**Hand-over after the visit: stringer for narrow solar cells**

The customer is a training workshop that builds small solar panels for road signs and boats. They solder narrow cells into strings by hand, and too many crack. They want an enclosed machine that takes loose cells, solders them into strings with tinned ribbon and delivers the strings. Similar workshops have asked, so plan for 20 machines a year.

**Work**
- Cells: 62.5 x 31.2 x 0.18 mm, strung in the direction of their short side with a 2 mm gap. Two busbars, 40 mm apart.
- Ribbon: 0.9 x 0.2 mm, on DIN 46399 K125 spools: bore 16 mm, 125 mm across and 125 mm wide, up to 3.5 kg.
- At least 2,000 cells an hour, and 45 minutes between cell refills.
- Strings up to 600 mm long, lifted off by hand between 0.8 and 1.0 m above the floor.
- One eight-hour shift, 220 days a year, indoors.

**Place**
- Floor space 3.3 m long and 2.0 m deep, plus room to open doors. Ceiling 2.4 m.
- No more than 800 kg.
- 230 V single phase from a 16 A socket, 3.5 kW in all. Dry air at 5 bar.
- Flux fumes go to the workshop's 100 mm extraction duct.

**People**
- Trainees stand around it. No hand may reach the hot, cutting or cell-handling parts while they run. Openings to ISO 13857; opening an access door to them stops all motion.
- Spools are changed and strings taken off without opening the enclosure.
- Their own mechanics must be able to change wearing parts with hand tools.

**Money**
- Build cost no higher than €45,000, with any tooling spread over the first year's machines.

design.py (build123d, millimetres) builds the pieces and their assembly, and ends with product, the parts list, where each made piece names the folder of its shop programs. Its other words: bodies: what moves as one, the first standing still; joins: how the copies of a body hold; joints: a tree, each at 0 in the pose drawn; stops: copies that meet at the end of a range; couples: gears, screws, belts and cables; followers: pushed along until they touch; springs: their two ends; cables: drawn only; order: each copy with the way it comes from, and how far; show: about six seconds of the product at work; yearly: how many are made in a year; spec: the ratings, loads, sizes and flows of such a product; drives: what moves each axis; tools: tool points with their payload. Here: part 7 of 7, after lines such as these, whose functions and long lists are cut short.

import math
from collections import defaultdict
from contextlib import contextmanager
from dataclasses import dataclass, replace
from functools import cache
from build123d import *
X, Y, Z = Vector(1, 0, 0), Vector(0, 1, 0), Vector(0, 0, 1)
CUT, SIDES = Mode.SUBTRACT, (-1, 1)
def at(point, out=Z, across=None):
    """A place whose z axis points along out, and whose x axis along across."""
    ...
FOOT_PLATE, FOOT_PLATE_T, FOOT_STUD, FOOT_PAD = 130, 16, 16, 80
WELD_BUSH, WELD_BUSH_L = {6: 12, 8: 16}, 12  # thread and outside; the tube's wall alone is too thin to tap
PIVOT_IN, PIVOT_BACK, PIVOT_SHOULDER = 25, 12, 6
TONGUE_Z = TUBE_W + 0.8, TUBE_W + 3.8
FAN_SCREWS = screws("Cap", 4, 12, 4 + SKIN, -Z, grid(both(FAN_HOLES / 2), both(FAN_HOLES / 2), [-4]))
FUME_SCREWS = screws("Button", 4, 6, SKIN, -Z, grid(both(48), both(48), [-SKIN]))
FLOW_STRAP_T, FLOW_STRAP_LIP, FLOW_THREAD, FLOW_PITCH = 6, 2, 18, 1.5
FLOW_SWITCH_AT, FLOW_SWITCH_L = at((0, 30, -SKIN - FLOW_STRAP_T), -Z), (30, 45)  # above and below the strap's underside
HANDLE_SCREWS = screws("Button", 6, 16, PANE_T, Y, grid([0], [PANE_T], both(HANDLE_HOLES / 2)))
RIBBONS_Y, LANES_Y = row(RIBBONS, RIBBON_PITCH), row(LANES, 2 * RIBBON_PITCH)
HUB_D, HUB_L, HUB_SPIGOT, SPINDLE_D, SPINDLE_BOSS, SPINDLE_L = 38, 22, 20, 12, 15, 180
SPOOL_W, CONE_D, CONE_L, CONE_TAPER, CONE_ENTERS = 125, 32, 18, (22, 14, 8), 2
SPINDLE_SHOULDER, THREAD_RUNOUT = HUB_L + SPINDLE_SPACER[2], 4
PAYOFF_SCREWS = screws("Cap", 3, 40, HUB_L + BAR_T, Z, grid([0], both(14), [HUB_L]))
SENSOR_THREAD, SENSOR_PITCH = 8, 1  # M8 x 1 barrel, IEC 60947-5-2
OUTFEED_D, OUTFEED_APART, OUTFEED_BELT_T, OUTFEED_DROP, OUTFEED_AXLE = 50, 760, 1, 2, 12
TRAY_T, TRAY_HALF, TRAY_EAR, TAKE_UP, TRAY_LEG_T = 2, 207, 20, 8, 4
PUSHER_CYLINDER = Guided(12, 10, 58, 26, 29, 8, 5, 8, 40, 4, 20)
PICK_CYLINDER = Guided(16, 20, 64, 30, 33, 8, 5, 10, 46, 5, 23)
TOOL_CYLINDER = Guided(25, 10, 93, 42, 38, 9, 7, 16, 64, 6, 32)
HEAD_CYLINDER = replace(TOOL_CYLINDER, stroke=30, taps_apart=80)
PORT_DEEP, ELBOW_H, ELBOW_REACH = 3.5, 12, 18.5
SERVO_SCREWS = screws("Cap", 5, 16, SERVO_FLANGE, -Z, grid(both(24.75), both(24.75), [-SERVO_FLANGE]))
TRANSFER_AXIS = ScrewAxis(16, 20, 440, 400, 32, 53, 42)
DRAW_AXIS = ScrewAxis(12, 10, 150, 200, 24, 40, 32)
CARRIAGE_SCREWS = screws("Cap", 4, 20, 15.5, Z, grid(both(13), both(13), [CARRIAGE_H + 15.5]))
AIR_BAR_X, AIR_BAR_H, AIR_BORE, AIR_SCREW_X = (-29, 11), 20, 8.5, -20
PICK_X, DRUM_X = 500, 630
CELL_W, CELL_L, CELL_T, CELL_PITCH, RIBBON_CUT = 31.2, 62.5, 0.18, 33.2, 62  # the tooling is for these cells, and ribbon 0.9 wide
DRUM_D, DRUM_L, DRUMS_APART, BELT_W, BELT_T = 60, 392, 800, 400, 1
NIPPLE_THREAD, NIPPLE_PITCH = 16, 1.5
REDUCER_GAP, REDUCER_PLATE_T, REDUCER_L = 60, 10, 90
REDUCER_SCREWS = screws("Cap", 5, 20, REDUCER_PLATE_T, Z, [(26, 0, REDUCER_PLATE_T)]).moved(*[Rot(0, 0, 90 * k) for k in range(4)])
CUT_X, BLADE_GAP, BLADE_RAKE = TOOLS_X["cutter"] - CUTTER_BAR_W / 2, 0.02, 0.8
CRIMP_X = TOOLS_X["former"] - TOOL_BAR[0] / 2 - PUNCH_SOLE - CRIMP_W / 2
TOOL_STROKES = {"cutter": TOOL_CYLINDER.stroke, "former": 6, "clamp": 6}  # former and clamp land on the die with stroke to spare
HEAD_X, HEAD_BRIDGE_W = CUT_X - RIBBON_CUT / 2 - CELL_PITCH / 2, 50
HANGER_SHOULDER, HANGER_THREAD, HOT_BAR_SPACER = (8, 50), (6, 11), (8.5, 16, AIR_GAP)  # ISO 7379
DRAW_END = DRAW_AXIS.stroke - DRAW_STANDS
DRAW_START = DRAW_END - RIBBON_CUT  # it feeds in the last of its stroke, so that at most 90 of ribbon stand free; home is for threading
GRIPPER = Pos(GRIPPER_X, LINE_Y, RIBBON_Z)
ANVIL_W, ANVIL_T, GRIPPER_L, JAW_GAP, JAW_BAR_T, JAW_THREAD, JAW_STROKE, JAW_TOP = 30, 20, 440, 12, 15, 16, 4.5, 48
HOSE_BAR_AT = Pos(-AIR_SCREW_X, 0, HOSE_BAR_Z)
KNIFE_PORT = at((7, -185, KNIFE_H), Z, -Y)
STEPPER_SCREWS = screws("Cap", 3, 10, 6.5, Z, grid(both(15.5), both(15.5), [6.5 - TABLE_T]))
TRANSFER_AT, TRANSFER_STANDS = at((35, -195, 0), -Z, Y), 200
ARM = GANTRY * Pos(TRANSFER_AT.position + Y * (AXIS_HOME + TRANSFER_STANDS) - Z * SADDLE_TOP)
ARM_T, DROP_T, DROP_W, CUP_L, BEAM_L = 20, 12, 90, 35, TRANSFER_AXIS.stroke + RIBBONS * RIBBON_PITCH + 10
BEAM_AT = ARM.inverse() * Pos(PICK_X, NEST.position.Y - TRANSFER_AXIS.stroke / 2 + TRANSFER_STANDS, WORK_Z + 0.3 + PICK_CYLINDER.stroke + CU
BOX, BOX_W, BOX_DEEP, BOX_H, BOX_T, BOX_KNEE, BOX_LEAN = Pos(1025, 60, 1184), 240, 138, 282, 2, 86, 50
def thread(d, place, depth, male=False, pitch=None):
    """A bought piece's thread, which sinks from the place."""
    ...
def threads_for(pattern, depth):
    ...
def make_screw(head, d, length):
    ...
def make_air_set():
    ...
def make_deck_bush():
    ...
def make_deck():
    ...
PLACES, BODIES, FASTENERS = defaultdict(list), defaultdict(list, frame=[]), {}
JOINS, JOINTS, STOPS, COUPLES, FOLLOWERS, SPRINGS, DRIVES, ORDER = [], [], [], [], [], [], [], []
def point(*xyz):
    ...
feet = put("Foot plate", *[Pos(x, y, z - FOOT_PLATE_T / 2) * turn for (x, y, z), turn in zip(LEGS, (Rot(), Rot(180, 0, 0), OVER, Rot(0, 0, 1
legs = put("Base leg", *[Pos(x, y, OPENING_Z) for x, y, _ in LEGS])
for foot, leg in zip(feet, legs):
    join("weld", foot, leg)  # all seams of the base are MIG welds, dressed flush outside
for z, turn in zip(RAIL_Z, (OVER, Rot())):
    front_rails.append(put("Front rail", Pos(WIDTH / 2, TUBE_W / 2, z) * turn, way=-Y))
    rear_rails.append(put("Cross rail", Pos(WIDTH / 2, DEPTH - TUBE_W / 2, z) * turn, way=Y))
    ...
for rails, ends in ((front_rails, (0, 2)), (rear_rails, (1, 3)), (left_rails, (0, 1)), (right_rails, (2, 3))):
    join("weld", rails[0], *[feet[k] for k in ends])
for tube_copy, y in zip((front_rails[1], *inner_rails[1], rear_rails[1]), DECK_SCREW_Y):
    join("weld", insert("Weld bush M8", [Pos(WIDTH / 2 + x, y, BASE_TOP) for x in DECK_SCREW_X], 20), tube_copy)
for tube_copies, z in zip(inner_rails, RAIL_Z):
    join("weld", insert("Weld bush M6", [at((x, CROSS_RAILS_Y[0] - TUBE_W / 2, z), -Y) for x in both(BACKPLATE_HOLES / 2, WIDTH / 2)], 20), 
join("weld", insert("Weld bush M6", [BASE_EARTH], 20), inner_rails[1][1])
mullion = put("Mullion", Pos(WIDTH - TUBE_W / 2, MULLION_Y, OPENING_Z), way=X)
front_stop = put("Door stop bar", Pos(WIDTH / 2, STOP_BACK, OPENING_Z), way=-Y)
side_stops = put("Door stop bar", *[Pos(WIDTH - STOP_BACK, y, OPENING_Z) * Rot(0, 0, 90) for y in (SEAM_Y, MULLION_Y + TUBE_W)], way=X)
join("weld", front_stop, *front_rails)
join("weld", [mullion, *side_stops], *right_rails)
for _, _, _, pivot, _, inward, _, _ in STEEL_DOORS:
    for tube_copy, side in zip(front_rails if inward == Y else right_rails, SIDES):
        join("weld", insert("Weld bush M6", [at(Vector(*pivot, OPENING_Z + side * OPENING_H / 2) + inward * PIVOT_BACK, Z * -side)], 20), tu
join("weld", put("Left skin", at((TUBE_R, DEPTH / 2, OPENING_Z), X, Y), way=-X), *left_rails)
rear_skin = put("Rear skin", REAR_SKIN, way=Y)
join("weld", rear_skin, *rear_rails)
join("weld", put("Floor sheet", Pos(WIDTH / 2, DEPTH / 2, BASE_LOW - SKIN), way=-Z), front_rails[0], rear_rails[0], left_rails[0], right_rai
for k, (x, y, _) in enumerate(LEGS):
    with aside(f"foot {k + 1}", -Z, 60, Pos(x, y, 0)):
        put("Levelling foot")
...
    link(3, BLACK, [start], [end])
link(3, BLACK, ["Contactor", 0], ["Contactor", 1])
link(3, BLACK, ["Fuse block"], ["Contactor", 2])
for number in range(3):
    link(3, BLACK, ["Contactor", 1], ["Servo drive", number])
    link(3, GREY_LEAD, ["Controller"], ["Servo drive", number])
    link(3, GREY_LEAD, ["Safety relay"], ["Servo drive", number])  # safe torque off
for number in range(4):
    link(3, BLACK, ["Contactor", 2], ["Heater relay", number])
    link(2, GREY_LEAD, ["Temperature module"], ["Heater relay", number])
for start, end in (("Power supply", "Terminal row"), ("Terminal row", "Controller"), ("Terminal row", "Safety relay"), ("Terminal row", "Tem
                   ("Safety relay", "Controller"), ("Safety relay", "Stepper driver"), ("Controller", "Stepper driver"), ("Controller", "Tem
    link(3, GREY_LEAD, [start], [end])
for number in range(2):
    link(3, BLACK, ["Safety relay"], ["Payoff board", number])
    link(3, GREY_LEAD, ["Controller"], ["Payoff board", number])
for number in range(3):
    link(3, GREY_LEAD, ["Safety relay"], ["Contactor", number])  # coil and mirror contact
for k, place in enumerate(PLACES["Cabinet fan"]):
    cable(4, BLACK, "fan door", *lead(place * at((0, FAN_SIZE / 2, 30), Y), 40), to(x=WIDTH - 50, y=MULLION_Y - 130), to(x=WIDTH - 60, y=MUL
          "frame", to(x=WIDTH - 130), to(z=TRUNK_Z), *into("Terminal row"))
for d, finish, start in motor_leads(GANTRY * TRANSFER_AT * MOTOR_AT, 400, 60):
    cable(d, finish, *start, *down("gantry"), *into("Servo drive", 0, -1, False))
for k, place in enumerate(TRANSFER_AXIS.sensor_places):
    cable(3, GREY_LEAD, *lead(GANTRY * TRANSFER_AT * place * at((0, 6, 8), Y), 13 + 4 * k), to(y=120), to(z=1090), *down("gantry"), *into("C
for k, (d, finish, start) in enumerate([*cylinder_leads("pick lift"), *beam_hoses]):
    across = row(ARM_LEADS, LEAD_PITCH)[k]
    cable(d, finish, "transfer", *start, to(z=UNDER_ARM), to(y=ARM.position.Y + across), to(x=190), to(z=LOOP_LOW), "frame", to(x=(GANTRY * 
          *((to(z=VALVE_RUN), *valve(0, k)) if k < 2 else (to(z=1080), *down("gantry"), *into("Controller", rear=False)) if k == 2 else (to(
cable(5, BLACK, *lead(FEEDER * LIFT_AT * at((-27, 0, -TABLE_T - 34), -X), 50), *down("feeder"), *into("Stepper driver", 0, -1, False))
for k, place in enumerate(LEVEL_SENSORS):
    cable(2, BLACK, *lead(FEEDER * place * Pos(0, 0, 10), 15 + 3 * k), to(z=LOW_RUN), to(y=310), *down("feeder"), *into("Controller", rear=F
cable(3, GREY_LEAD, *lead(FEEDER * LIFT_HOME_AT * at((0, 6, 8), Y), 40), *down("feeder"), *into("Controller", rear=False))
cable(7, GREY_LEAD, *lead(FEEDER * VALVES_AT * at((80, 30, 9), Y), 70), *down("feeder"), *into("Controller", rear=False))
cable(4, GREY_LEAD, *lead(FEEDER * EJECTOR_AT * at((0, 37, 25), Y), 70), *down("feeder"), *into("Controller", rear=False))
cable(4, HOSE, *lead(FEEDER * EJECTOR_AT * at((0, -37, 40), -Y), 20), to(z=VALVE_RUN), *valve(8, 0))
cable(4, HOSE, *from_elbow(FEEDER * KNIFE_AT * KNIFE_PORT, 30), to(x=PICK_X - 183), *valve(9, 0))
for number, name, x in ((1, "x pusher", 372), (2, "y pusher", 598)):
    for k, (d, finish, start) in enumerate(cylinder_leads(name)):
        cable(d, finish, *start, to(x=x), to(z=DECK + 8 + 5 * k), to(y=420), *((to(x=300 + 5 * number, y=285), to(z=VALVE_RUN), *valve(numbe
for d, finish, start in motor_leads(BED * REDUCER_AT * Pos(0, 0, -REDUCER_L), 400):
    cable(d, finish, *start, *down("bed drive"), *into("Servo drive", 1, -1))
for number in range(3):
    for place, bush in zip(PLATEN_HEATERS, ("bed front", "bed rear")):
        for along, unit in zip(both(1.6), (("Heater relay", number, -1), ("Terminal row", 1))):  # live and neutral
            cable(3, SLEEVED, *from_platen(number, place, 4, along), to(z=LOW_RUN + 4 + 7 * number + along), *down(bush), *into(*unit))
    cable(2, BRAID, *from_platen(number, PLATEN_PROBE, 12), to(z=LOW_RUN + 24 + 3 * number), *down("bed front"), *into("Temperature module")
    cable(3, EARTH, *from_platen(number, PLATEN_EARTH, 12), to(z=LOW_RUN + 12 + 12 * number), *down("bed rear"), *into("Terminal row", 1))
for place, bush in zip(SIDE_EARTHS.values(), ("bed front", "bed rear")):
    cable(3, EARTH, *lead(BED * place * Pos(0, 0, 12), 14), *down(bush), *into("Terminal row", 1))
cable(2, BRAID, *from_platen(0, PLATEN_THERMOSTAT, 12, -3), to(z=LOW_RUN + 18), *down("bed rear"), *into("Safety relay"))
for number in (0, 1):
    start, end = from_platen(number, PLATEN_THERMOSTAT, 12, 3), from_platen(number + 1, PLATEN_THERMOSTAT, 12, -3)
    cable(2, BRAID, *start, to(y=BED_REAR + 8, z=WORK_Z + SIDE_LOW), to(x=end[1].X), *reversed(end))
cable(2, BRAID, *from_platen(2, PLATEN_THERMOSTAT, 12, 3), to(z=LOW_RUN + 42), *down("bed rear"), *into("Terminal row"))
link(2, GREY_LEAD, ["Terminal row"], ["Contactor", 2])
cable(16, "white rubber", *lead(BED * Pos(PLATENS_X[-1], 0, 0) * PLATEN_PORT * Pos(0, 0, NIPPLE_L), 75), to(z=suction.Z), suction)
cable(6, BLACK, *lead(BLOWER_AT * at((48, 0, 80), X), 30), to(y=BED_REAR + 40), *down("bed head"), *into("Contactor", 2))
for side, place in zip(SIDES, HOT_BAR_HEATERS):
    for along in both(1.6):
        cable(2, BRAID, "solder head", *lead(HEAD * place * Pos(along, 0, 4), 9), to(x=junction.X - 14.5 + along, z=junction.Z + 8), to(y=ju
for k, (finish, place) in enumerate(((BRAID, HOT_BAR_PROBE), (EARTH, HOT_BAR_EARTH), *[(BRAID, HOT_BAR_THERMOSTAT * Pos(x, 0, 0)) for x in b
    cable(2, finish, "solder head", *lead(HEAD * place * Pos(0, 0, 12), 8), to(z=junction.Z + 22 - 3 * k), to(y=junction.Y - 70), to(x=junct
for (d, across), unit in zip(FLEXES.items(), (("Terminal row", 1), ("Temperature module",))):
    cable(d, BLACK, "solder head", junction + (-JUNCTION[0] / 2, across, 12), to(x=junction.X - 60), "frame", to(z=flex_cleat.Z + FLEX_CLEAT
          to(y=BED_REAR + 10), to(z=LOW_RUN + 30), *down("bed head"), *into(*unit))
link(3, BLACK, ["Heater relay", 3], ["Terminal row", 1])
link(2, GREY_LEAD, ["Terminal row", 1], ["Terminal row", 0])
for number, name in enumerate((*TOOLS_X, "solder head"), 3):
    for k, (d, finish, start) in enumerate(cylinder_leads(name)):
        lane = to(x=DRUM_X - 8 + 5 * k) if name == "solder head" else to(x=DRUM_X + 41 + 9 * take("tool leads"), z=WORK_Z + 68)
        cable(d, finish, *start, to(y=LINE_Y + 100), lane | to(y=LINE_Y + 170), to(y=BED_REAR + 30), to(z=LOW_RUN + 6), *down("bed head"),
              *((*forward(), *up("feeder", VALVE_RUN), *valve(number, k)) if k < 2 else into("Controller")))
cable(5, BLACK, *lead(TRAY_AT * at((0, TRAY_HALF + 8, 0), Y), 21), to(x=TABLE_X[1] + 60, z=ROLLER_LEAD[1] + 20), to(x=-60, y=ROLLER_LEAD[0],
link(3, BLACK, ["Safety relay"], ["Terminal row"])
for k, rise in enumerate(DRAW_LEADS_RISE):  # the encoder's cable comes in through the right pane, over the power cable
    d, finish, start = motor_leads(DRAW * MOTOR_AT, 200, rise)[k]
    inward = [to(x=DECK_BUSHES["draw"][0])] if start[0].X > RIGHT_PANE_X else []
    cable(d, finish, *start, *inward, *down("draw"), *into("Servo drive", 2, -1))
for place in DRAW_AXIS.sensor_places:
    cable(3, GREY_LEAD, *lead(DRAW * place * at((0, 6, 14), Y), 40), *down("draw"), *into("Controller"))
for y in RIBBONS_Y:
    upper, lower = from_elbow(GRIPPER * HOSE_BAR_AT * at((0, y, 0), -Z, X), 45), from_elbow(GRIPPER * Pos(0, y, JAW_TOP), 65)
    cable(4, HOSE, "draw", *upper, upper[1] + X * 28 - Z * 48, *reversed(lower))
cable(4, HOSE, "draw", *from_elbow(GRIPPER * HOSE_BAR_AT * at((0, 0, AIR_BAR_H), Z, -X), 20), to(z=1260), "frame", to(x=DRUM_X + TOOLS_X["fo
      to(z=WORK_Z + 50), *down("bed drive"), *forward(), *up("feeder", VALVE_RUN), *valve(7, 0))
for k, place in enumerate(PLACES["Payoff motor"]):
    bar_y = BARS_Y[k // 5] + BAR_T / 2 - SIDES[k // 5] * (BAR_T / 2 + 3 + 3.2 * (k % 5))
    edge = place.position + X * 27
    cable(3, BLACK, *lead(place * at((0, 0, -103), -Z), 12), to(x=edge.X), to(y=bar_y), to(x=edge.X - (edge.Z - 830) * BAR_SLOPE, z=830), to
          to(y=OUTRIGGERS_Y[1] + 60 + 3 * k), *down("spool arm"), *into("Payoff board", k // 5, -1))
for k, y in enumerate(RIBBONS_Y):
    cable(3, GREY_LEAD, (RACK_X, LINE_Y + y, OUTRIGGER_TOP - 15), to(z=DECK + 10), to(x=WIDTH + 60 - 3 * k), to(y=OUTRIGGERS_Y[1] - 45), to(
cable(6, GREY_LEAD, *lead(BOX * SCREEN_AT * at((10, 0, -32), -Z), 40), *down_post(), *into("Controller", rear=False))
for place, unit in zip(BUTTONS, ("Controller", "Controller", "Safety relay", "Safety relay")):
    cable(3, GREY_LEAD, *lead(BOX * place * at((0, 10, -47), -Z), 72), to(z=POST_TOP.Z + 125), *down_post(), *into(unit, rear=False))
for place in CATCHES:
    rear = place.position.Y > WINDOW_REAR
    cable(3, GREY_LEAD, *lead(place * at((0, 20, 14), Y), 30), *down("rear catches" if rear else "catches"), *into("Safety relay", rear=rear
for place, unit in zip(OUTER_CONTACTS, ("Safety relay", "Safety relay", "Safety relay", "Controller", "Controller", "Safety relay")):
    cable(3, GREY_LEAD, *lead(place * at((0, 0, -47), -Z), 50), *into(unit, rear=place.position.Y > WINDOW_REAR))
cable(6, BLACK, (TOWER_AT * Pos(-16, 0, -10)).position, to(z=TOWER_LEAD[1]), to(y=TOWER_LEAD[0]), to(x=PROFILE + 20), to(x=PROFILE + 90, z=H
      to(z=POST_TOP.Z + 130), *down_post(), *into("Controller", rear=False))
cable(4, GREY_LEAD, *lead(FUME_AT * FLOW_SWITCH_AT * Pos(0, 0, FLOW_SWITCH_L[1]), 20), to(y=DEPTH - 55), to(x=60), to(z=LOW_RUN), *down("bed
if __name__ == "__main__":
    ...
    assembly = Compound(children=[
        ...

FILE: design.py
        PLACES["Air set"][0] * make_air_set(),  # Air set-1
        *[place * make_deck_bush() for place in PLACES["Deck bush"]],  # Deck bush
        PLACES["Deck"][0] * make_deck(),  # Deck-1
        *[place * make_screw("Button", 4, 6) for place in PLACES["Button screw M4x6"]],  # Button screw M4x6
        *[place * make_screw("Button", 4, 8) for place in PLACES["Button screw M4x8"]],  # Button screw M4x8
        *[place * make_screw("Button", 4, 10) for place in PLACES["Button screw M4x10"]],  # Button screw M4x10
        *[place * make_screw("Button", 5, 10) for place in PLACES["Button screw M5x10"]],  # Button screw M5x10
        *[place * make_screw("Button", 6, 16) for place in PLACES["Button screw M6x16"]],  # Button screw M6x16
        *[place * make_screw("Button", 8, 16) for place in PLACES["Button screw M8x16"]],  # Button screw M8x16
        *[place * make_screw("Button", 8, 20) for place in PLACES["Button screw M8x20"]],  # Button screw M8x20
        *[place * make_screw("Cap", 3, 10) for place in PLACES["Cap screw M3x10"]],  # Cap screw M3x10
        *[place * make_screw("Cap", 3, 16) for place in PLACES["Cap screw M3x16"]],  # Cap screw M3x16
        *[place * make_screw("Cap", 3, 20) for place in PLACES["Cap screw M3x20"]],  # Cap screw M3x20
        *[place * make_screw("Cap", 3, 25) for place in PLACES["Cap screw M3x25"]],  # Cap screw M3x25
        *[place * make_screw("Cap", 3, 40) for place in PLACES["Cap screw M3x40"]],  # Cap screw M3x40
        *[place * make_screw("Cap", 4, 8) for place in PLACES["Cap screw M4x8"]],  # Cap screw M4x8
        *[place * make_screw("Cap", 4, 10) for place in PLACES["Cap screw M4x10"]],  # Cap screw M4x10
        *[place * make_screw("Cap", 4, 12) for place in PLACES["Cap screw M4x12"]],  # Cap screw M4x12
        *[place * make_screw("Cap", 4, 16) for place in PLACES["Cap screw M4x16"]],  # Cap screw M4x16
        *[place * make_screw("Cap", 4, 20) for place in PLACES["Cap screw M4x20"]],  # Cap screw M4x20
        *[place * make_screw("Cap", 4, 25) for place in PLACES["Cap screw M4x25"]],  # Cap screw M4x25
        *[place * make_screw("Cap", 4, 30) for place in PLACES["Cap screw M4x30"]],  # Cap screw M4x30
        *[place * make_screw("Cap", 4, 40) for place in PLACES["Cap screw M4x40"]],  # Cap screw M4x40
        *[place * make_screw("Cap", 5, 12) for place in PLACES["Cap screw M5x12"]],  # Cap screw M5x12
        *[place * make_screw("Cap", 5, 16) for place in PLACES["Cap screw M5x16"]],  # Cap screw M5x16
        *[place * make_screw("Cap", 5, 20) for place in PLACES["Cap screw M5x20"]],  # Cap screw M5x20
        *[place * make_screw("Cap", 5, 25) for place in PLACES["Cap screw M5x25"]],  # Cap screw M5x25
        *[place * make_screw("Cap", 5, 30) for place in PLACES["Cap screw M5x30"]],  # Cap screw M5x30
        *[place * make_screw("Cap", 5, 40) for place in PLACES["Cap screw M5x40"]],  # Cap screw M5x40
        *[place * make_screw("Cap", 5, 45) for place in PLACES["Cap screw M5x45"]],  # Cap screw M5x45
        *[place * make_screw("Cap", 6, 10) for place in PLACES["Cap screw M6x10"]],  # Cap screw M6x10
        *[place * make_screw("Cap", 6, 12) for place in PLACES["Cap screw M6x12"]],  # Cap screw M6x12
        *[place * make_screw("Cap", 6, 16) for place in PLACES["Cap screw M6x16"]],  # Cap screw M6x16
        *[place * make_screw("Cap", 6, 20) for place in PLACES["Cap screw M6x20"]],  # Cap screw M6x20
        *[place * make_screw("Cap", 6, 25) for place in PLACES["Cap screw M6x25"]],  # Cap screw M6x25
        *[place * make_screw("Cap", 6, 30) for place in PLACES["Cap screw M6x30"]],  # Cap screw M6x30
        *[place * make_screw("Cap", 6, 35) for place in PLACES["Cap screw M6x35"]],  # Cap screw M6x35
        *[place * make_screw("Cap", 6, 40) for place in PLACES["Cap screw M6x40"]],  # Cap screw M6x40
        *[place * make_screw("Cap", 6, 45) for place in PLACES["Cap screw M6x45"]],  # Cap screw M6x45
        *[place * make_screw("Cap", 6, 50) for place in PLACES["Cap screw M6x50"]],  # Cap screw M6x50
        *[place * make_screw("Cap", 6, 55) for place in PLACES["Cap screw M6x55"]],  # Cap screw M6x55
        *[place * make_screw("Cap", 6, 60) for place in PLACES["Cap screw M6x60"]],  # Cap screw M6x60
        *[place * make_screw("Cap", 6, 80) for place in PLACES["Cap screw M6x80"]],  # Cap screw M6x80
        *[place * make_screw("Cap", 8, 25) for place in PLACES["Cap screw M8x25"]],  # Cap screw M8x25
        *[place * make_screw("Cap", 8, 30) for place in PLACES["Cap screw M8x30"]],  # Cap screw M8x30
        *[place * make_screw("Countersunk", 4, 16) for place in PLACES["Countersunk screw M4x16"]],  # Countersunk screw M4x16
        *[place * make_screw("Countersunk", 5, 12) for place in PLACES["Countersunk screw M5x12"]],  # Countersunk screw M5x12
        *[place * make_screw("Countersunk", 5, 16) for place in PLACES["Countersunk screw M5x16"]],  # Countersunk screw M5x16
        *[place * make_screw("Countersunk", 8, 20) for place in PLACES["Countersunk screw M8x20"]],  # Countersunk screw M8x20
        *[place * make_screw("Set", 4, 4) for place in PLACES["Set screw M4x4"]],  # Set screw M4x4
        *[place * make_screw("Set", 4, 6) for place in PLACES["Set screw M4x6"]],  # Set screw M4x6
        *[place * make_screw("Set", 6, 6) for place in PLACES["Set screw M6x6"]],  # Set screw M6x6
        *[place * make_screw("Set", 6, 10) for place in PLACES["Set screw M6x10"]],  # Set screw M6x10
        *[place * make_screw("Set", 6, 25) for place in PLACES["Set screw M6x25"]],  # Set screw M6x25
        *[place * make_screw("Set", 8, 35) for place in PLACES["Set screw M8x35"]],  # Set screw M8x35
        *[place * make_screw("Set", 10, 10) for place in PLACES["Set screw M10x10"]],  # Set screw M10x10
    ])

STEEL, SHEET, STAINLESS, SHAFTING, TOOL_STEEL = "mild steel S235", "steel DC01", "stainless steel 303", "hardened shaft steel", "tool steel O1"
ALUMINIUM, EXTRUSION, ACETAL, PVC, PHENOLIC = "aluminium 6061-T6", "aluminium 6063-T6", "acetal (POM)", "PVC", "phenolic laminate"
GREY, ANODISED, HARD_ANODISED, BLACK_ANODISED = "#c6c6bf paint", "anodised aluminium", "grey anodised aluminium", "black anodised aluminium"
BLUE, BLUE_GLAZING = "#1c3fae plastic", "clear #0070e0 plastic"
FLUSH_LATCH, DOOR_HINGE = "flush quarter-turn cabinet latch 26 x 84 with detent and key lock", "profile door hinge 57 x 48"
TOWER = "LED signal tower 60 mm, red amber green with buzzer, 24 V 6 W, on a wall arm"
PAYOFF_MOTOR = "planetary gear motor 36 mm, 139:1, 24 V 0.4 A, 1 A stalled, 30 rpm, 1.5 N m"
DANCER_PULLEY = "grooved wire guide pulley 30 x 11 on a sealed low-friction ball bearing (2RZ), bore 6, 12 over the hub"
MOTOR_ROLLER, TAIL_ROLLER = "crowned servo motor roller 50 x 404, M12 axle, 24 V 1.5 A, 3 A peak, pulse input, 100 rpm, 1.5 N m", "crowned conveyor roller 50 x 404 with ball bearings, M12 axle"
AXLE_ENDS = [thread(OUTFEED_AXLE, at((0, 0, side * (TRAY_HALF + 8)), Z * side), 8 + TRAY_T, True) for side in SIDES]
PILLAR_SET = "die set guide pillar 10 x 60 with preloaded ball cage and bush 19 x 25"
STRINGER_BELT = "PTFE glass-cloth stringer belt 400 x 1792 with suction pockets, ribbon grooves, two guide cords and a flush pin joint, 260 C"
SERVOS = {watts: f"AC servo motor {watts} W, 230 V, 3000 rpm, {torque} N m, 17-bit encoder, 60 flange" for watts, torque in ((200, 0.64), (400, 1.27))}
BALL_SCREWS = {axis: f"ball screw and nut {axis.screw} x {axis.lead}, {axis.stroke} travel, ends for FK10 and 608" for axis in (TRANSFER_AXIS, DRAW_AXIS)}
RAILS = {axis: f"profile rail and carriage 15, standard, {axis.rail} long, 11.4 kN" for axis in (TRANSFER_AXIS, DRAW_AXIS)}
SUPPORT = "flanged ball screw support FK10, angular contact pair with lock nut"


def cylinder_name(size):
    """The upright cylinders lock when raised, so that nothing drops when the air is dumped."""
    return f"guided air cylinder {size.bore} x {size.stroke} with {'an end lock and ' * (size != PUSHER_CYLINDER)}two reed switches"


def guided_body(size, grams):
    taps = [thread(5, port, PORT_DEEP) for port in size.ports] + threads_for(size.rear_screws(0, 0) if size.bore == 25 else size.side_screws(0, 0), 2 * size.tap)
    return bought(cylinder_name(size), "aluminium", "aluminium", grams, threads=taps)


def guided_rods(size, grams):
    return bought(cylinder_name(size), "steel", "bright steel", grams, threads=threads_for(size.plate_screws(0, 0), size.plate))


REDUCER = "planetary reducer 60 mm, 10:1, 15 N m, with a clamp hub for a 60 flange servo"
JAW = "single-acting pin air cylinder 10 x 5, M16 x 1.5 body, 30 N"

STEPPER = "lead screw stepper motor 17 x 40, Tr8 x 2, 135 long, 1.7 A, 200 N"
SCREEN = "touch panel 10.1 inch, 24 V 12 W, with fixing clips"
BUTTON, STOP = "flush push-button head for a 22 mm hole, with a metal collar", "latching mushroom stop head 40 mm for a 22 mm hole"
ISOLATOR, AIR_SET = "rotary isolator 22 mm, 2 poles, 230 V 25 A", "filter regulator with gauge, pressure switch and 24 V soft-start dump valve, 8 mm, on a bulkhead fitting"
GLAND = "strain-relief gland M20 x 1.5 for an 11 mm cord"


def through_panel(d, male):
    """The fine thread that holds a unit in its panel hole."""
    return [thread(d, Pos(0, 0, 0 if male else -BOX_T), 10 if male else 8, male, 1.5)]


def made(material, finish, **more):
    return {"material": material, "finish": finish, **more}


def bought(name, material, finish, grams, **more):
    return {"bought": name, "material": material, "finish": finish, "grams": grams, **more}


def weld_bush(d):
    return bought(f"weld-in threaded bush M{d}, {WELD_BUSH[d]} x {WELD_BUSH_L}", "mild steel", "bright steel", 14 if d == 8 else 8, threads=[thread(d, Pos(), WELD_BUSH_L)])


def hammer_nut(d):
    return bought(f"hammer nut for profile 40, slot 8, M{d}, steel", "mild steel", "zinc steel", 5, threads=[thread(d, Pos(0, 0, 2.2), 7.2)])


PIECES = {
    "Bearing 608 inner": {"bought": "BEARING 608"},
    "Bearing 608 outer": {"bought": "BEARING 608"},
    "Bearing 688 inner": {"bought": "BEARING 688"},
    "Bearing 688 outer": {"bought": "BEARING 688"},
    "Thin nut M6": {"bought": "ISO4035 M6"},
    "Thin nut M8": {"bought": "ISO4035 M8"},
    "Thin nut M8x1": {"bought": "ISO4035 M8x1"},
    "Thin nut M12": {"bought": "ISO4035 M12"},
    "Thin nut M16": {"bought": "ISO4035 M16"},
    "Washer M8": {"bought": "ISO7089 M8"},
    "Dowel": {"bought": "ISO2338 6x20"},
    "Bearing 6801 inner": {"bought": "BEARING 6801"},
    "Bearing 6801 outer": {"bought": "BEARING 6801"},
    "Bearing 6804 inner": {"bought": "BEARING 6804"},
    "Bearing 6804 outer": {"bought": "BEARING 6804"},
    "Bearing 6004 inner": {"bought": "BEARING 6004"},
    "Bearing 6004 outer": {"bought": "BEARING 6004"},
    "Base leg": made(STEEL, GREY),
    "Mullion": made(STEEL, GREY),
    "Front rail": made(STEEL, GREY),
    "Cross rail": made(STEEL, GREY),
    "Door side rail": made(STEEL, GREY),
    "Left side rail": made(STEEL, GREY),
    "Foot plate": made(STEEL, GREY),
    "Weld bush M6": weld_bush(6),
    "Weld bush M8": weld_bush(8),
    "Door stop bar": made(STEEL, GREY),
    "Floor sheet": made(SHEET, GREY),
    "Left skin": made(SHEET, GREY),
    "Rear skin": made(SHEET, GREY),
    "Levelling foot": bought("levelling foot M16 x 130, steel base 80, 1200 kg", "steel", "chrome", 520, threads=[thread(FOOT_STUD, Pos(0, 0, 150), 125, True)]),
    "Front door": made(SHEET, GREY),
    "Side door": made(SHEET, GREY),
    "Fan door": made(SHEET, GREY),
    "Rear side door": made(SHEET, GREY),
    "Pivot screw": bought("shoulder screw 8 x 6, M6, low head, with a locking patch", "steel", "zinc steel", 7, threads=[thread(6, Pos(0, 0, -PIVOT_SHOULDER), 9, True)]),
    "Pivot washer": bought("nylon thrust washer 8.2 x 16 x 2", "PA6", "white plastic", 0.4),
    "Latch case": bought(FLUSH_LATCH, "zinc", "satin chrome", 90),
    "Latch spindle": bought(FLUSH_LATCH, "zinc", "satin chrome", 20, threads=[thread(4, Pos(0, 0, TONGUE_Z[1] - 0.5), 10)]),
    "Latch tongue": bought("flat cam 65 x 18 with a 6 mm square hole, for a quarter-turn latch", "steel", "zinc steel", 26),
    "Cabinet fan": bought("axial fan 120 x 120 x 38, 24 V 7 W, 160 m3/h, M4 clip nuts", "aluminium", "black paint", 550, threads=threads_for(FAN_SCREWS, 8)),
    "Fan guard": bought("louvred filter guard for a 120 mm fan", "ABS", "black plastic", 70),
    "Guard post": made(EXTRUSION, ANODISED),
    "Middle post": made(EXTRUSION, ANODISED),
    "Header front rail": made(EXTRUSION, ANODISED),

    "Header side rail": made(EXTRUSION, ANODISED),
    "Post strip": made(PVC, BLUE),
    "Front strip": made(PVC, BLUE),
    "Side strip": made(PVC, BLUE),
    "Inner strip": made(PVC, BLUE),
    "High strip": made(PVC, BLUE),
    "Low strip": made(PVC, BLUE),
    "Leg strip": made(PVC, BLUE),
    "Table strip": made(PVC, BLUE),
    "Hammer nut M5": hammer_nut(5),
    "Hammer nut M6": hammer_nut(6),
    "Corner bracket": bought("die-cast corner bracket 40 x 40 for slot 8", "aluminium A380", "grey aluminium", 45),
    "Header front panel": made(SHEET, GREY),
    "Header side panel": made(SHEET, GREY),
    "Panel bar": made(ALUMINIUM, BLACK_ANODISED),
    "Roof": made(SHEET, GREY),
    "Fume spigot": bought("duct spigot 100 mm with tapped square flange", "aluminium", "aluminium", 180, threads=threads_for(FUME_SCREWS, 5)),
    "Flow strap": made(ALUMINIUM, ANODISED),
    "Flow switch": bought("thermal air flow switch M18 x 1.5, adjustable, 24 V 0.1 A, relay contact 1 A that opens without flow", "stainless steel", "bright steel", 110, threads=[thread(FLOW_THREAD, Pos(), FLOW_SWITCH_L[0], True, FLOW_PITCH)]),
    "Left pane": made("acrylic", "clear plastic"),
    "Sill channel": made(EXTRUSION, ANODISED),
    "Entry sill": made(EXTRUSION, ANODISED),
    "Right pane": made("acrylic", "clear plastic"),
    "Pane stile": made(ALUMINIUM, ANODISED),
    "Large washer M6": bought("large or penny washer M6, 25 x 1.5, zinc steel", "mild steel", "zinc steel", 5.4),
    "Pane grommet": bought("push-in grommet with a tapered lip, for a 25 mm hole in a 6 mm panel, bore 19", "rubber EPDM", "black rubber", 3),
    "Joining plate": bought("joining plate 40 x 120 x 5 for slot 8 profile, three holes", "aluminium", ANODISED, 63),
    "Exit rail": made(EXTRUSION, ANODISED),
    "Exit pane": made("acrylic", "clear plastic"),
    "Exit panel": made(SHEET, GREY),
    "Door rail": made(EXTRUSION, ANODISED),
    "Meeting stile": made(EXTRUSION, ANODISED),
    "Hinge stile": made(EXTRUSION, ANODISED),
    "Corner key": bought("corner key 11.8 x 9.3 for glued mitres", "zinc", "zinc", 55),
    "Door pane": made("acrylic", BLUE_GLAZING),
    "Door handle": bought("bridge handle 140 mm centres, M6 inserts", "PA6-GF30", "black plastic", 70, threads=threads_for(HANDLE_SCREWS, 14)),
    "Hinge post leaf": bought(DOOR_HINGE, "zinc", "satin aluminium", 55),
    "Hinge door leaf": bought(DOOR_HINGE, "zinc", "satin aluminium", 40),
    "Door catch": bought("magnetic door catch 4 kg with two-channel safety reed switch 24 V", "PA6", "black plastic", 35),
    "Strike plate": bought("self-adhesive coded strike plate 32 x 16 for a magnetic catch", "steel", "zinc steel", 6),
    "Tower base": bought(TOWER, "ABS", "white plastic", 380),
    "Tower green lens": bought(TOWER, "PC", "#0c8a32 plastic", 40),
    "Tower amber lens": bought(TOWER, "PC", "#f08a10 plastic", 40),
    "Tower red lens": bought(TOWER, "PC", "#d4181e plastic", 40),
    "Lower outrigger": made(EXTRUSION, ANODISED),
    "Upper outrigger": made(EXTRUSION, ANODISED),
    "Cross beam": made(EXTRUSION, ANODISED),
    "Top beam": made(EXTRUSION, ANODISED),
    "End cap": bought("end cap 40 x 40 for slot 8 profile", "PA6", "black plastic", 7),
    "Wide end cap": bought("end cap 40 x 80 for slot 8 profile", "PA6", "black plastic", 14),
    "Inclined bar": made(ALUMINIUM, ANODISED),
    "Rear inclined bar": made(ALUMINIUM, ANODISED),
    "Bar cleat": made(ALUMINIUM, ANODISED),
    "Payoff motor": bought(PAYOFF_MOTOR, "steel", "black paint", 400, threads=threads_for(PAYOFF_SCREWS, 7)),
    "Payoff motor shaft": bought(PAYOFF_MOTOR, "steel", "bright steel", 11),
    "Spool spindle": made(STAINLESS, "bright steel", threads=[thread(SPINDLE_D, Pos(0, 0, SPINDLE_L), SPINDLE_L - SPINDLE_SHOULDER - THREAD_RUNOUT, True)]),
    "Spool cone": made(ACETAL, "black plastic", threads=[thread(SPINDLE_D, Pos(0, 0, CONE_L), CONE_L - THREAD_RUNOUT)]),
    "Spindle hub": made(ALUMINIUM, BLACK_ANODISED),
    "Spindle spacer": bought("ground steel spacer ring 12 x 15 x 4", "steel", "bright steel", 2),
    "Rack foot bar": made(ALUMINIUM, ANODISED),
    "Rack top bar": made(ALUMINIUM, ANODISED),
    "Rack post": made(ALUMINIUM, ANODISED),
    "Rack rod": made(ALUMINIUM, ANODISED),
    "Eyelet strip": made("stainless steel 304", "brushed steel"),
    "Ribbon eyelet": bought("bell-mouthed ceramic wire eyelet, bore 3, for a 6 mm hole", "ceramic", "white ceramic", 1.7),
    "Dancer": made(STAINLESS, "bright steel"),
    "Dancer pulley hub": bought(DANCER_PULLEY, "bearing steel", "bright steel", 3),
    "Dancer pulley": bought(DANCER_PULLEY, "PA6", "white plastic", 10),
    "Dancer pin": {"bought": "ISO2338 6x20"},
    "Loop sensor": bought("diffuse photo sensor M8 x 1, 24 V PNP, 100 mm", "stainless steel", "bright steel", 9, threads=[thread(SENSOR_THREAD, Pos(), 30, True, SENSOR_PITCH)]),
    "Guide roller": made(ACETAL, "#e6e4c8 plastic"),
    "Ribbon sheave": made(ACETAL, "#e6e4c8 plastic"),
    "Roller shaft": made(SHAFTING, "ground steel"),
    "Front sheave shaft": made(SHAFTING, "ground steel"),
    "Sheave shaft": made(SHAFTING, "ground steel"),
    "Slant sheave shaft": made(SHAFTING, "ground steel"),
    "Shaft collar": bought("slit clamp collar 20 x 34 x 9 with a shoulder for an inner ring", "aluminium", "aluminium", 15),
    "Entry roller block": made(ALUMINIUM, ANODISED),
    "Roller hanger": made(ALUMINIUM, ANODISED),
    "Slant block": made(ALUMINIUM, ANODISED),
    "Table leg": made(EXTRUSION, ANODISED),
    "Table rail": made(EXTRUSION, ANODISED),
    "Table foot": bought("levelling foot M8 x 40, steel base 50, 200 kg", "steel", "chrome", 90, threads=[thread(8, Pos(0, 0, 56), 40, True)]),
    "Table hood": made(SHEET, "#55534f paint"),
    "String tray": made("galvanised steel DX51D", "zinc steel"),
    "Tray leg": made(STEEL, GREY),
    "Motor roller axle": bought(MOTOR_ROLLER, "steel", "bright steel", 900, threads=AXLE_ENDS),
    "Motor roller shell": bought(MOTOR_ROLLER, "steel", "zinc steel", 1100),
    "Tail roller axle": bought(TAIL_ROLLER, "steel", "bright steel", 450, threads=AXLE_ENDS),
    "Tail roller shell": bought(TAIL_ROLLER, "steel", "zinc steel", 850),
    "Outfeed belt": bought("endless PU conveyor belt 400 x 1677 x 1", "polyester fabric", "#2a2c30 fabric", 750),
    "Table tie": made(STEEL, GREY),
    "Pusher cylinder": guided_body(PUSHER_CYLINDER, 130),
    "Pick cylinder": guided_body(PICK_CYLINDER, 230),
    "Tool cylinder": guided_body(TOOL_CYLINDER, 450),
    "Head cylinder": guided_body(HEAD_CYLINDER, 620),
    "Pusher cylinder rods": guided_rods(PUSHER_CYLINDER, 90),
    "Pick cylinder rods": guided_rods(PICK_CYLINDER, 150),
    "Tool cylinder rods": guided_rods(TOOL_CYLINDER, 400),
    "Head cylinder rods": guided_rods(HEAD_CYLINDER, 480),
    "Air elbow": bought("compact banjo push-in fitting, M5 to 4 mm tube", "brass", "nickel", 8, threads=[thread(5, Pos(), 3.2, True)]),
    "Speed controller": bought("meter-out speed controller, banjo M5 to 4 mm tube", "brass", "nickel", 10, threads=[thread(5, Pos(), 3.2, True)]),
    "Servo 400": bought(SERVOS[400], "aluminium", "black paint", 1050),
    "Servo 200": bought(SERVOS[200], "aluminium", "black paint", 720),
    "Servo 400 rotor": bought(SERVOS[400], "steel", "bright steel", 350),
    "Servo 200 rotor": bought(SERVOS[200], "steel", "bright steel", 260),
    "Screw coupling": bought("bellows clamp coupling 30 x 35, bores 14 and 8, 4 N m", "aluminium", "aluminium", 50),
    "Slip coupling": bought("torque-limiting clamp coupling 34 x 35, bores 14 and 8, set to 0.25 N m", "aluminium", "aluminium", 75),
    "Motor bracket": made(ALUMINIUM, ANODISED),
    "Tail block": made(ALUMINIUM, ANODISED),
    "Transfer saddle": made(ALUMINIUM, ANODISED),
    "Draw saddle": made(ALUMINIUM, ANODISED),
    "Screw support": bought(SUPPORT, "steel", "blackened steel", 170),
    "Screw support sleeve": bought(SUPPORT, "steel", "bright steel", 35, threads=[thread(10, Pos(0, 0, -17), 6, pitch=1)]),
    "Transfer ball screw": bought(BALL_SCREWS[TRANSFER_AXIS], "bearing steel", "bright steel", 850, threads=[thread(10, Pos(0, 0, -12), 14, True, 1)]),
    "Draw ball screw": bought(BALL_SCREWS[DRAW_AXIS], "bearing steel", "bright steel", 250, threads=[thread(10, Pos(0, 0, -12), 14, True, 1)]),
    "Transfer ball nut": bought(BALL_SCREWS[TRANSFER_AXIS], "bearing steel", "grey steel", 250),
    "Draw ball nut": bought(BALL_SCREWS[DRAW_AXIS], "bearing steel", "grey steel", 140),
    "Transfer rail": bought(RAILS[TRANSFER_AXIS], "bearing steel", "ground steel", 770),
    "Draw rail": bought(RAILS[DRAW_AXIS], "bearing steel", "ground steel", 350),
    "Transfer rail carriage": bought(RAILS[TRANSFER_AXIS], "bearing steel", "ground steel", 180, threads=threads_for(CARRIAGE_SCREWS, 5)),
    "Draw rail carriage": bought(RAILS[DRAW_AXIS], "bearing steel", "ground steel", 180, threads=threads_for(CARRIAGE_SCREWS, 5)),
    "Limit sensor": bought("inductive block sensor 12 x 20 x 20, range 4 mm, 24 V PNP", "PBT", "#e07818 plastic", 8),
    "End buffer": bought("rubber buffer 15 x 15 with M4 stud, 70 Shore A", "rubber", "black rubber", 4, threads=[thread(4, Pos(), 6, True)]),
    "Transfer buffer ring": bought("NBR buffer ring 28 x 20 for a 16 mm shaft, 70 Shore A", "rubber NBR", "black rubber", 10),
    "Draw buffer ring": bought("NBR buffer ring 24 x 20 for a 12 mm shaft, 70 Shore A", "rubber NBR", "black rubber", 8),
    "Bed front side": made(ALUMINIUM, ANODISED),
    "Bed rear side": made(ALUMINIUM, ANODISED),
    "Bed sole": made(ALUMINIUM, ANODISED),
    "Platen": made(ALUMINIUM, HARD_ANODISED),
    "Cooling platen": made(ALUMINIUM, HARD_ANODISED),
    "Insulating strip": made(PHENOLIC, "#7a4a24 plastic"),
    "Platen ledge": made(PHENOLIC, "#7a4a24 plastic"),
    "Cartridge heater": bought("flanged heater rod 10 x 100 with sleeved leads, 230 V 250 W", "stainless steel", "bright steel", 43),
    "Platen cartridge heater": bought("flanged heater rod 10 x 100 with sleeved leads, 230 V 400 W", "stainless steel", "bright steel", 43),
    "Long cartridge heater": bought("flanged heater rod 10 x 130, unheated for 40 at its sleeved leads, 230 V 250 W", "stainless steel", "bright steel", 54),
    "Thermocouple": bought("screw-in thermocouple type J, M6", "stainless steel", "bright steel", 6, threads=[thread(6, Pos(), 8, True)]),
    "Platen thermostat": bought("screw-in bimetal thermal cut-out M6, 160 C, opens when hot, manual reset, 10 A", "ceramic", "white ceramic", 9, threads=[thread(6, Pos(), 8, True)]),
    "Earth stud": bought("earth stud M6 with toothed lock washer and crimped lug", "brass", "nickel", 7, threads=[thread(6, Pos(), 8, True)]),
    "Thermostat": bought("screw-in bimetal thermal cut-out M6, 260 C, opens when hot, manual reset, 10 A", "ceramic", "white ceramic", 9, threads=[thread(6, Pos(), 8, True)]),
    "Vacuum nipple": bought("stainless hose nipple M16 x 1.5, bore 12, with a seal ring", "stainless steel", "bright steel", 38, threads=[thread(NIPPLE_THREAD, Pos(), 10, True, NIPPLE_PITCH)]),
    "Blower": bought("brushless suction blower 116 mm, 230 V 150 W, 4 kPa at 20 m3/h", "aluminium", "aluminium", 1200),
    "Drive drum": made(ALUMINIUM, HARD_ANODISED),
    "Drum key": bought("feather key 5 x 5 x 16 with round ends, DIN 6885", "steel C45", "bright steel", 3),
    "Drum coupling": bought("keyed clamp coupling 34 x 45, bores 14 with 5 mm keyways, 17 N m, 34 N m peak", "aluminium", "aluminium", 90),
    "Idler drum": made(ALUMINIUM, HARD_ANODISED),
    "Idler axle": made("steel C45", "ground steel"),
    "Axle spacer": made(STAINLESS, "bright steel"),
    "Belt": bought(STRINGER_BELT, "PTFE fabric", "#6b4a2a fabric", 1100),
    "Belt pin": bought(STRINGER_BELT, "stainless steel", "bright steel", 0.6),
    "Tail pan": made("galvanised steel DX51D", "zinc steel"),
    "Tail lid": made("galvanised steel DX51D", "zinc steel"),
    "Reducer plate": made(ALUMINIUM, ANODISED),
    "Reducer post": bought("aluminium spacer 6.4 x 12 x 60", "aluminium", "aluminium", 13),
    "Reducer case": bought(REDUCER, "steel", "bright steel", 900, threads=threads_for(REDUCER_SCREWS, 12) + threads_for(SERVO_SCREWS.moved(Pos(0, 0, -REDUCER_L)), 10)),
    "Reducer input": bought(REDUCER, "steel", "bright steel", 170),
    "Reducer output": bought(REDUCER, "steel", "bright steel", 220),
    "Die plate": made("steel C45", "nickel"),
    "Fixed blade": made(TOOL_STEEL, "ground steel"),
    "Guide comb": made(STAINLESS, "bright steel"),
    "Guide pillar": bought(PILLAR_SET, "bearing steel", "ground steel", 37),
    "Guide bush": bought(PILLAR_SET, "bearing steel", "ground steel", 34),
    "Tool bridge": made(ALUMINIUM, ANODISED),
    "Tool bar": made(ALUMINIUM, ANODISED),
    "Cutter bar": made("steel C45", "nickel"),
    "Moving blade": made(TOOL_STEEL, "ground steel"),
    "Forming punch": made(TOOL_STEEL, "blackened steel"),
    "Clamp jaw": made(ALUMINIUM, BLACK_ANODISED),
    "Clamp pad": bought("self-adhesive EPDM strip 400 x 6 x 2, 60 Shore A", "rubber EPDM", "black rubber", 6),
    "Head bridge": made(ALUMINIUM, ANODISED),
    "Head insulator": made(PHENOLIC, "#7a4a24 plastic"),
    "Head plate": made(ALUMINIUM, HARD_ANODISED),
    "Hot bar": made("copper", "nickel"),
    "Hot bar spacer": bought("steatite spacer 8.5 x 16 x 25", "ceramic", "white ceramic", 10),
    "Hot bar dowel": bought("stainless dowel pin 6 m6 x 50", "stainless steel", "bright steel", 11),
    "Shoulder screw": bought("stainless shoulder screw 8 x 50, M6, ISO 7379", "stainless steel", "bright steel", 27, threads=[thread(HANGER_THREAD[0], Pos(), HANGER_THREAD[1], True)]),
    "Disc spring stack": bought("stack of ten stainless disc springs DIN 2093 C, 16 x 8.2 x 0.4, in series, 300 C", "stainless steel", "bright steel", 4.7, flexible=True),
    "Solder tip": made("copper", "nickel"),
    "Tip spring": made("stainless steel 304", "bright steel"),
    "Hold-down pin": bought("sprung pin M6 with ceramic tip, 12 mm travel, 0.8 N", "stainless steel", "bright steel", 8, threads=[thread(6, Pos(), 14, True)]),
    "Junction box": bought("junction box 36 x 28 x 26 with ceramic terminals and cord grips, 250 V 10 A", "aluminium", "grey aluminium", 45),
    "Cable cleat": bought("split cable cleat 44 x 12 x 12 for cables of 7 and 4 mm", "PA6", "black plastic", 6),
    "Draw base": made(ALUMINIUM, ANODISED),
    "Coupling cover": made("galvanised steel DX51D", "zinc steel"),
    "Gripper riser": made(ALUMINIUM, ANODISED),
    "Gripper anvil": made(ALUMINIUM, HARD_ANODISED),
    "Jaw bar": made(ALUMINIUM, ANODISED),
    "Jaw cylinder": bought(JAW, "brass", "nickel", 45, threads=[thread(JAW_THREAD, Pos(0, 0, JAW_GAP + JAW_BAR_T), JAW_BAR_T, True, 1.5), thread(5, Pos(0, 0, JAW_TOP), PORT_DEEP)]),
    "Jaw pin": bought(JAW, "stainless steel", "bright steel", 5),
    "Gripper post": made(ALUMINIUM, ANODISED),
    "Bench rod": made(ALUMINIUM, ANODISED),
    "Feeder leg": made(ALUMINIUM, ANODISED),
    "Nest leg": made(ALUMINIUM, ANODISED),
    "Hose bar": made(EXTRUSION, ANODISED),
    "Bench frame": made(ALUMINIUM, ANODISED),
    "Bench plate": made(ALUMINIUM, ANODISED),
    "Straightener cheek": made(ACETAL, "white plastic"),
    "Eccentric bush": made(ACETAL, "white plastic"),
    "Straightener roller": made(SHAFTING, "ground steel"),
    "Flux pot": made(ACETAL, "white plastic"),
    "Flux felt": bought("wool felt wick 24 x 40 x 380, slit for ten ribbons", "felt", "#d8d2b8 felt", 100),
    "Feeder table": made(ALUMINIUM, ANODISED),
    "Magazine": made(ALUMINIUM, ANODISED),
    "Magazine pin": made(STAINLESS, "bright steel"),
    "Sensor bar": made(ALUMINIUM, ANODISED),
    "Sensor post": made(ALUMINIUM, ANODISED),
    "Air knife": bought("air knife bar 12 x 10 x 400 with five slot nozzles and a throttle, inlet M5", "aluminium", "aluminium", 115, threads=[thread(5, KNIFE_PORT, PORT_DEEP)]),
    "Level sensor": bought("fibre sensor head M4, 24 V amplifier", "stainless steel", "bright steel", 2, threads=[thread(4, Pos(), 8, True)]),
    "Lift stepper": bought(STEPPER, "steel", "black paint", 274, threads=threads_for(STEPPER_SCREWS, 4.5)),
    "Lift screw": bought(STEPPER, "stainless steel", "rolled steel", 51),
    "Lift nut": bought(STEPPER, "brass", "brass", 14),
    "Lift rod": made(SHAFTING, "ground steel"),
    "Ball bush": bought("linear ball bush 10 x 19 x 29, standard, 372 N", "bearing steel", "bright steel", 30),
    "Lift carrier": made(ALUMINIUM, ANODISED),
    "Lift comb": made("stainless steel 304", "brushed steel"),
    "Lift tie": made(ALUMINIUM, ANODISED),
    "Valve island": bought("valve island, ten 5/2 solenoid valves 24 V 1 W, push-in ports 4 mm, silencers, three spare ports blanked", "aluminium", "aluminium", 980),
    "Vacuum ejectors": bought("two multi-stage vacuum ejectors 100 l/min with 24 V valves, filters and vacuum switches", "PBT", "grey plastic", 220),
    "Nest plate": made(ALUMINIUM, HARD_ANODISED),
    "Nest pad": made("stainless steel 304", "brushed steel"),
    "Pusher sponge": bought("self-adhesive EPDM sponge strip 28 x 4 x 1.5", "foam", "black rubber", 0.1),
    "Datum pin": {"bought": "ISO2338 3x12"},
    "Pusher bar": made(ALUMINIUM, ANODISED),
    "Pusher comb": made(ALUMINIUM, ANODISED),
    "Pusher link": made(ALUMINIUM, ANODISED),
    "Gantry plate": made(ALUMINIUM, ANODISED),
    "Gantry column": made("steel C45", "chrome"),
    "Column flange": made(ALUMINIUM, ANODISED),
    "Pick arm": made(ALUMINIUM, ANODISED),
    "Cable saddle": bought("split cable saddle 46 x 12 x 14 for five 4 mm leads", "PA6", "black plastic", 6),
    "Pick drop plate": made(ALUMINIUM, ANODISED),
    "Guide bar": made(ALUMINIUM, ANODISED),
    "Pick beam": made(EXTRUSION, ANODISED),
    "Bore plug": bought("NBR plug 9.5 x 15, 70 Shore A", "rubber NBR", "black rubber", 1),
    "Suction cup": bought("silicone vacuum cup 8 mm on a sprung stem M5 with a check valve, 12 mm travel, 1.7 N", "stainless steel", "bright steel", 7, threads=[thread(5, Pos(), 4.5, True)]),
    "Box shell": made(SHEET, GREY),
    "Box side": made(SHEET, GREY),
    "Box cover": made(SHEET, GREY),
    "Clinch nut": {"bought": "CLINCH M4"},
    "Box doubler": made(STEEL, GREY),
    "Box post": made(STEEL, GREY),
    "Post flange": made(ALUMINIUM, ANODISED),
    "Screen case": bought(SCREEN, "ABS", "#2a2c30 plastic", 900),
    "Screen gasket": bought(SCREEN, "foam", "black rubber", 2),
    "Screen glass": bought(SCREEN, "glass", "#5a6470 plastic", 110),
    "Button collar": bought(BUTTON, "zinc", "chrome", 25, threads=through_panel(22, True)),
    "Green button": bought(BUTTON, "PA6", "#1c8a3c plastic", 2),
    "Red button": bought(BUTTON, "PA6", "#8a1c1c plastic", 2),
    "Yellow button": bought(BUTTON, "PA6", "#d8b020 plastic", 2),
    "Stop button": bought(STOP, "PA6", "#d4181e plastic", 40, threads=through_panel(22, True)),
    "Mode key switch": bought("key switch head for a 22 mm hole, 2 positions, maintained", "zinc", "chrome", 45, threads=through_panel(22, True)),
    "Stop collar": bought("yellow collar 60 mm for a 22 mm stop button", "PA6", "#e0c020 plastic", 2),
    "Legend ring": bought("legend ring 40 mm for a 22 mm button", "PA6", "black plastic", 1),
    "Contact block": bought("fixing ring with contact blocks for a 22 mm button, 24 V 3 A", "PA6", "black plastic", 35, threads=through_panel(22, False)),
    "Box grommet": bought("push-in grommet with a tapered lip, for a 12 mm hole, bore 8", "rubber", "black rubber", 1),
    "Backplate": made("galvanised steel DX51D", "zinc steel"),
    "Edge liner": bought("edge protector strip for 4 mm plate, 1860 long", "rubber", "black rubber", 45),
    "Mounting rail": bought("top-hat rail 35 x 7.5 x 920, EN 60715", "steel", "zinc steel", 330),
    "Wire duct": bought("slotted wire duct 40 x 50 x 920", "PVC", "grey plastic", 330),
    "Breaker": bought("earth-leakage circuit breaker 230 V C16, 30 mA", "PA6", "white plastic", 220),
    "Fuse block": bought("four fuse holders 10 x 38: drives 10 A, heaters 12 A, controls 4 A, blower 2 A", "PA6", "white plastic", 260),
    "Contactor": bought("three-pole contactor 230 V 25 A with mirror contact, coil 24 V", "PA6", "#3a3c40 plastic", 360),
    "Safety relay": bought("configurable two-channel safety relay 24 V with inputs for stops, doors and mode key, manual reset, feedback loop and nine 6 A contacts in two groups", "PA6", "#e0c020 plastic", 650),
    "Power supply": bought("rail power supply 230 V to 24 V 20 A, 480 W", "aluminium", "aluminium", 1200),
    "Controller": bought("programmable controller 24 V, 48 inputs, 32 outputs, five pulse outputs, RS-485", "ABS", "#3a3c40 plastic", 900),
    "Temperature module": bought("four-channel thermocouple control module 24 V with RS-485", "ABS", "#3a3c40 plastic", 250),
    "Terminal row": bought("twenty rail terminals 2.5 mm2 with earth terminals, fuse terminals and end stops", "PA6", "grey plastic", 220),
    "Servo drive": bought("servo drive 230 V 400 W, 2.8 A, 8.4 A peak, pulse input, safe torque off", "ABS", "#dcdcd8 plastic", 900),
    "Stepper driver": bought("stepper driver 24 V, 3 A, pulse input", "aluminium", "black paint", 280),
    "Mains filter": bought("mains filter 230 V 20 A", "steel", "zinc steel", 350),
    "Heater relay": bought("panel heater relay, triac, 230 V 10 A, input 24 V, with plug-in terminals", "PBT", "black plastic", 80),
    "Payoff board": made("FR4", "green"),
    "Board spacer": bought("nylon spacer 3.2 x 6 x 8", "PA6", "white plastic", 0.2),
    "Isolator knob": bought(ISOLATOR, "PA6", "#d4181e plastic", 40, threads=through_panel(22, True)),
    "Isolator switch": bought(ISOLATOR, "PA6", "grey plastic", 130, threads=through_panel(22, False)),
    "Mains plug": bought("industrial mains plug IEC 60309, 2P+E, 230 V 16 A", "PA6", "#1c50b0 plastic", 130),
    "Mains gland": bought(GLAND, "PA6", "black plastic", 9, threads=through_panel(20, True)),
    "Mains gland nut": bought(GLAND, "PA6", "black plastic", 3, threads=through_panel(20, False)),
    "Air inlet": bought(AIR_SET, "brass", "nickel", 30, threads=through_panel(14, True)),
    "Air set": bought(AIR_SET, "aluminium", "aluminium", 520, threads=through_panel(14, False)),
    "Deck bush": bought("snap-in cable bush for a 40 mm hole in 12 mm plate, 34 clear", "PA6", "black plastic", 7),
    "Deck": made(STEEL, "#343a44 chrome"),
}
for name, piece in PIECES.items():
    if "bought" not in piece:
        piece["folder"] = name.lower().replace(" ", "_").replace("-", "_")

# One cycle lays a cell in each lane, on the tails of the last ribbons. The belt takes it back to the solder head, and then on by one pitch more.
BELTS_BACK, BELTS_ON = [{"bed index": math.degrees(2 * run / (DRUM_D + BELT_T)), "outfeed": math.degrees(2 * run / (OUTFEED_D + OUTFEED_BELT_T))} for run in (PICK_X - DRUM_X - HEAD_X, CELL_PITCH)]
CRIMP_FEED = 1.5 * RIBBON_CUT - (CRIMP_X - CUT_X)  # brings the middle of the next length under the former
JAWS_SHUT, JAWS_OPEN = dict.fromkeys(JAWS, JAW_STROKE), dict.fromkeys(JAWS, 0)
PAY_OUT = dict.fromkeys(PAYOFFS, 60) | dict.fromkeys(DANCERS, 0)
HEATS = {"Cooling platen-1": 60, "Cooling platen-2": 100, "Platen-1": 120, "Hot bar-1": 240}  # deg C; each has two heaters, which run 30 hotter
HOT = HEATS | {heater: heat + 30 for pair, heat in zip(HEATERS, HEATS.values()) for heater in pair}
JAW_AIR = [point((GRIPPER * HOSE_BAR_AT * port * Pos(ELBOW_REACH - 2, 0, ELBOW_H)).position) for port in (at((0, 0, AIR_BAR_H), Z, -X), at((0, RIBBONS_Y[0], 0), -Z, X))]
TO_MAGAZINE, TO_BELT = -TRANSFER_STANDS, TRANSFER_AXIS.stroke - TRANSFER_STANDS

product = {
    "name": "Enclosed solar cell stringer",
    "yearly": 20,
    "pieces": PIECES | FASTENERS,

    "bodies": BODIES,
    "joins": JOINS,
    "joints": JOINTS,
    "stops": STOPS,
    "couples": COUPLES,
    "followers": FOLLOWERS,
    "springs": SPRINGS,
    "drives": DRIVES,
    "tools": [{"on": "Pick beam-1", "at": point((ARM * BEAM_AT).position - Z * CUP_L), "payload_kg": 0.1}],
    # Rails and loads
    # 230 V 16 A from the cord: isolator, breaker, filter, fuses. Two contactors in series feed three servo drives (2.8 A, 8.4 A peak; transfer, bed, draw: a power and an encoder cable each).
    #   A third feeds the blower (0.7 A) and four heater relays (3.5 A for the suction platen, 2.2 A each for the other two and the hot bar; two rods to a relay). The hot bar's rods, cut-out and earth share one five-core flexible cable.
    #   Neutrals meet on the second terminal row. So do the cord's earth and the earth wires of backplate, filter, base, deck, both bed sides, platens and hot bar.
    # 24 V 20 A from the power supply, through the first row's fuse terminals: controller, temperature module (four thermocouples), screen, tower, buttons, limit, level, loop and reed sensors,
    #   valves, ejectors, the flow switch and both fans (3.7 A in all). Through the safety relay: two payoff boards (five motors each, limited to 2 A), the stepper driver (stack lift, 1.7 A)
    #   and the outfeed's motor roller (limited to 0.5 A; its cable takes the controller's pulses too). The peak of all is 9.9 A.
    # Three stop buttons, four doors' catches and the mode key: two channels each into the safety relay, which tells the controller and watches the contactors' mirror contacts.
    #   A stop button or an open door drops its eight motion contacts: two contactors; two channels of safe torque off; two payoff boards; stepper and motor roller; the soft-start dump valve.
    #   Only a stop button drops the ninth, for the contactor of heaters and blower. The yellow buttons reset it, and the controller then sets all valves to rest.
    #   The red buttons, one of them outside, end the cycle with the cups empty and the head raised, before a door is opened.
    #   With the key at set-up the cycle is barred. One axis and its way are picked on the screen, and it jogs only with all doors shut, while the green button outside is held, the servos at 10 mm/s.
    #   The four cut-outs of hot bar and platens lie in the third contactor's coil circuit, and are reset by hand. The extraction's flow switch lies there too. No axis has a brake: the lift's screw locks itself.
    # An RS-485 link joins temperature module and controller: the screen sets and shows the four zones, and no cycle starts while a zone is 5 K off or a thermocouple is open.
    # Air at 0.5 MPa: air set, valve island, two throttled hoses to each cylinder, one to the jaws' bar, one to the air knife, and an ejector for each group of ten cups.
    "cables": CABLES,
    "order": [{"put": ORDER[0]["put"]}, *ORDER[1:]],
    "show": [
        {"light": True, "seconds": 0.2},
        {"move": {"clamp": TOOL_STROKES["clamp"]}, "seconds": 0.2},
        {"move": {"transfer": TO_MAGAZINE, "stack lift": 10, "draw": DRAW_START, "x pusher": PUSHER_CYLINDER.stroke, "y pusher": PUSHER_CYLINDER.stroke}, "seconds": 1},
        {"move": {"pick lift": PICK_CYLINDER.stroke, **JAWS_SHUT}, "seconds": 0.3},
        {"move": {"clamp": 0, "x pusher": 0, "y pusher": 0}, "seconds": 0.2},
        {"move": {"pick lift": 0, "draw": DRAW_START + CRIMP_FEED, **dict.fromkeys(DANCERS, CRIMP_FEED / 2)}, "seconds": 0.3},
        {"move": {"transfer": TO_BELT, "former": TOOL_STROKES["former"]}, "seconds": 0.8},
        {"move": {"pick lift": PICK_CYLINDER.stroke, "former": 0}, "seconds": 0.3},
        {"move": {"pick lift": 0}, "seconds": 0.3},
        {"move": {"transfer": 0, **BELTS_BACK}, "seconds": 0.6},
        {"move": {"draw": DRAW_END, **dict.fromkeys(DANCERS, RIBBON_CUT / 2)}, "seconds": 0.3},
        {"move": {"solder head": HEAD_CYLINDER.stroke, "clamp": TOOL_STROKES["clamp"]}, "seconds": 1},
        {"move": {"cutter": TOOL_STROKES["cutter"], **JAWS_OPEN}, "seconds": 0.3},
        {"move": {"cutter": 0, "draw": DRAW_START, **PAY_OUT}, "seconds": 0.6},
        {"move": {"solder head": 0}, "seconds": 1},
        {"move": BELTS_ON, "seconds": 0.8},
    ],
    "spec": {"grams": 650000, "volts": 230, "watts": 3500, "hot": HOT, "flows": [{"of": "air", "bar": 5, "in": JAW_AIR[0], "out": JAW_AIR[1], "bore": 2}]},
}
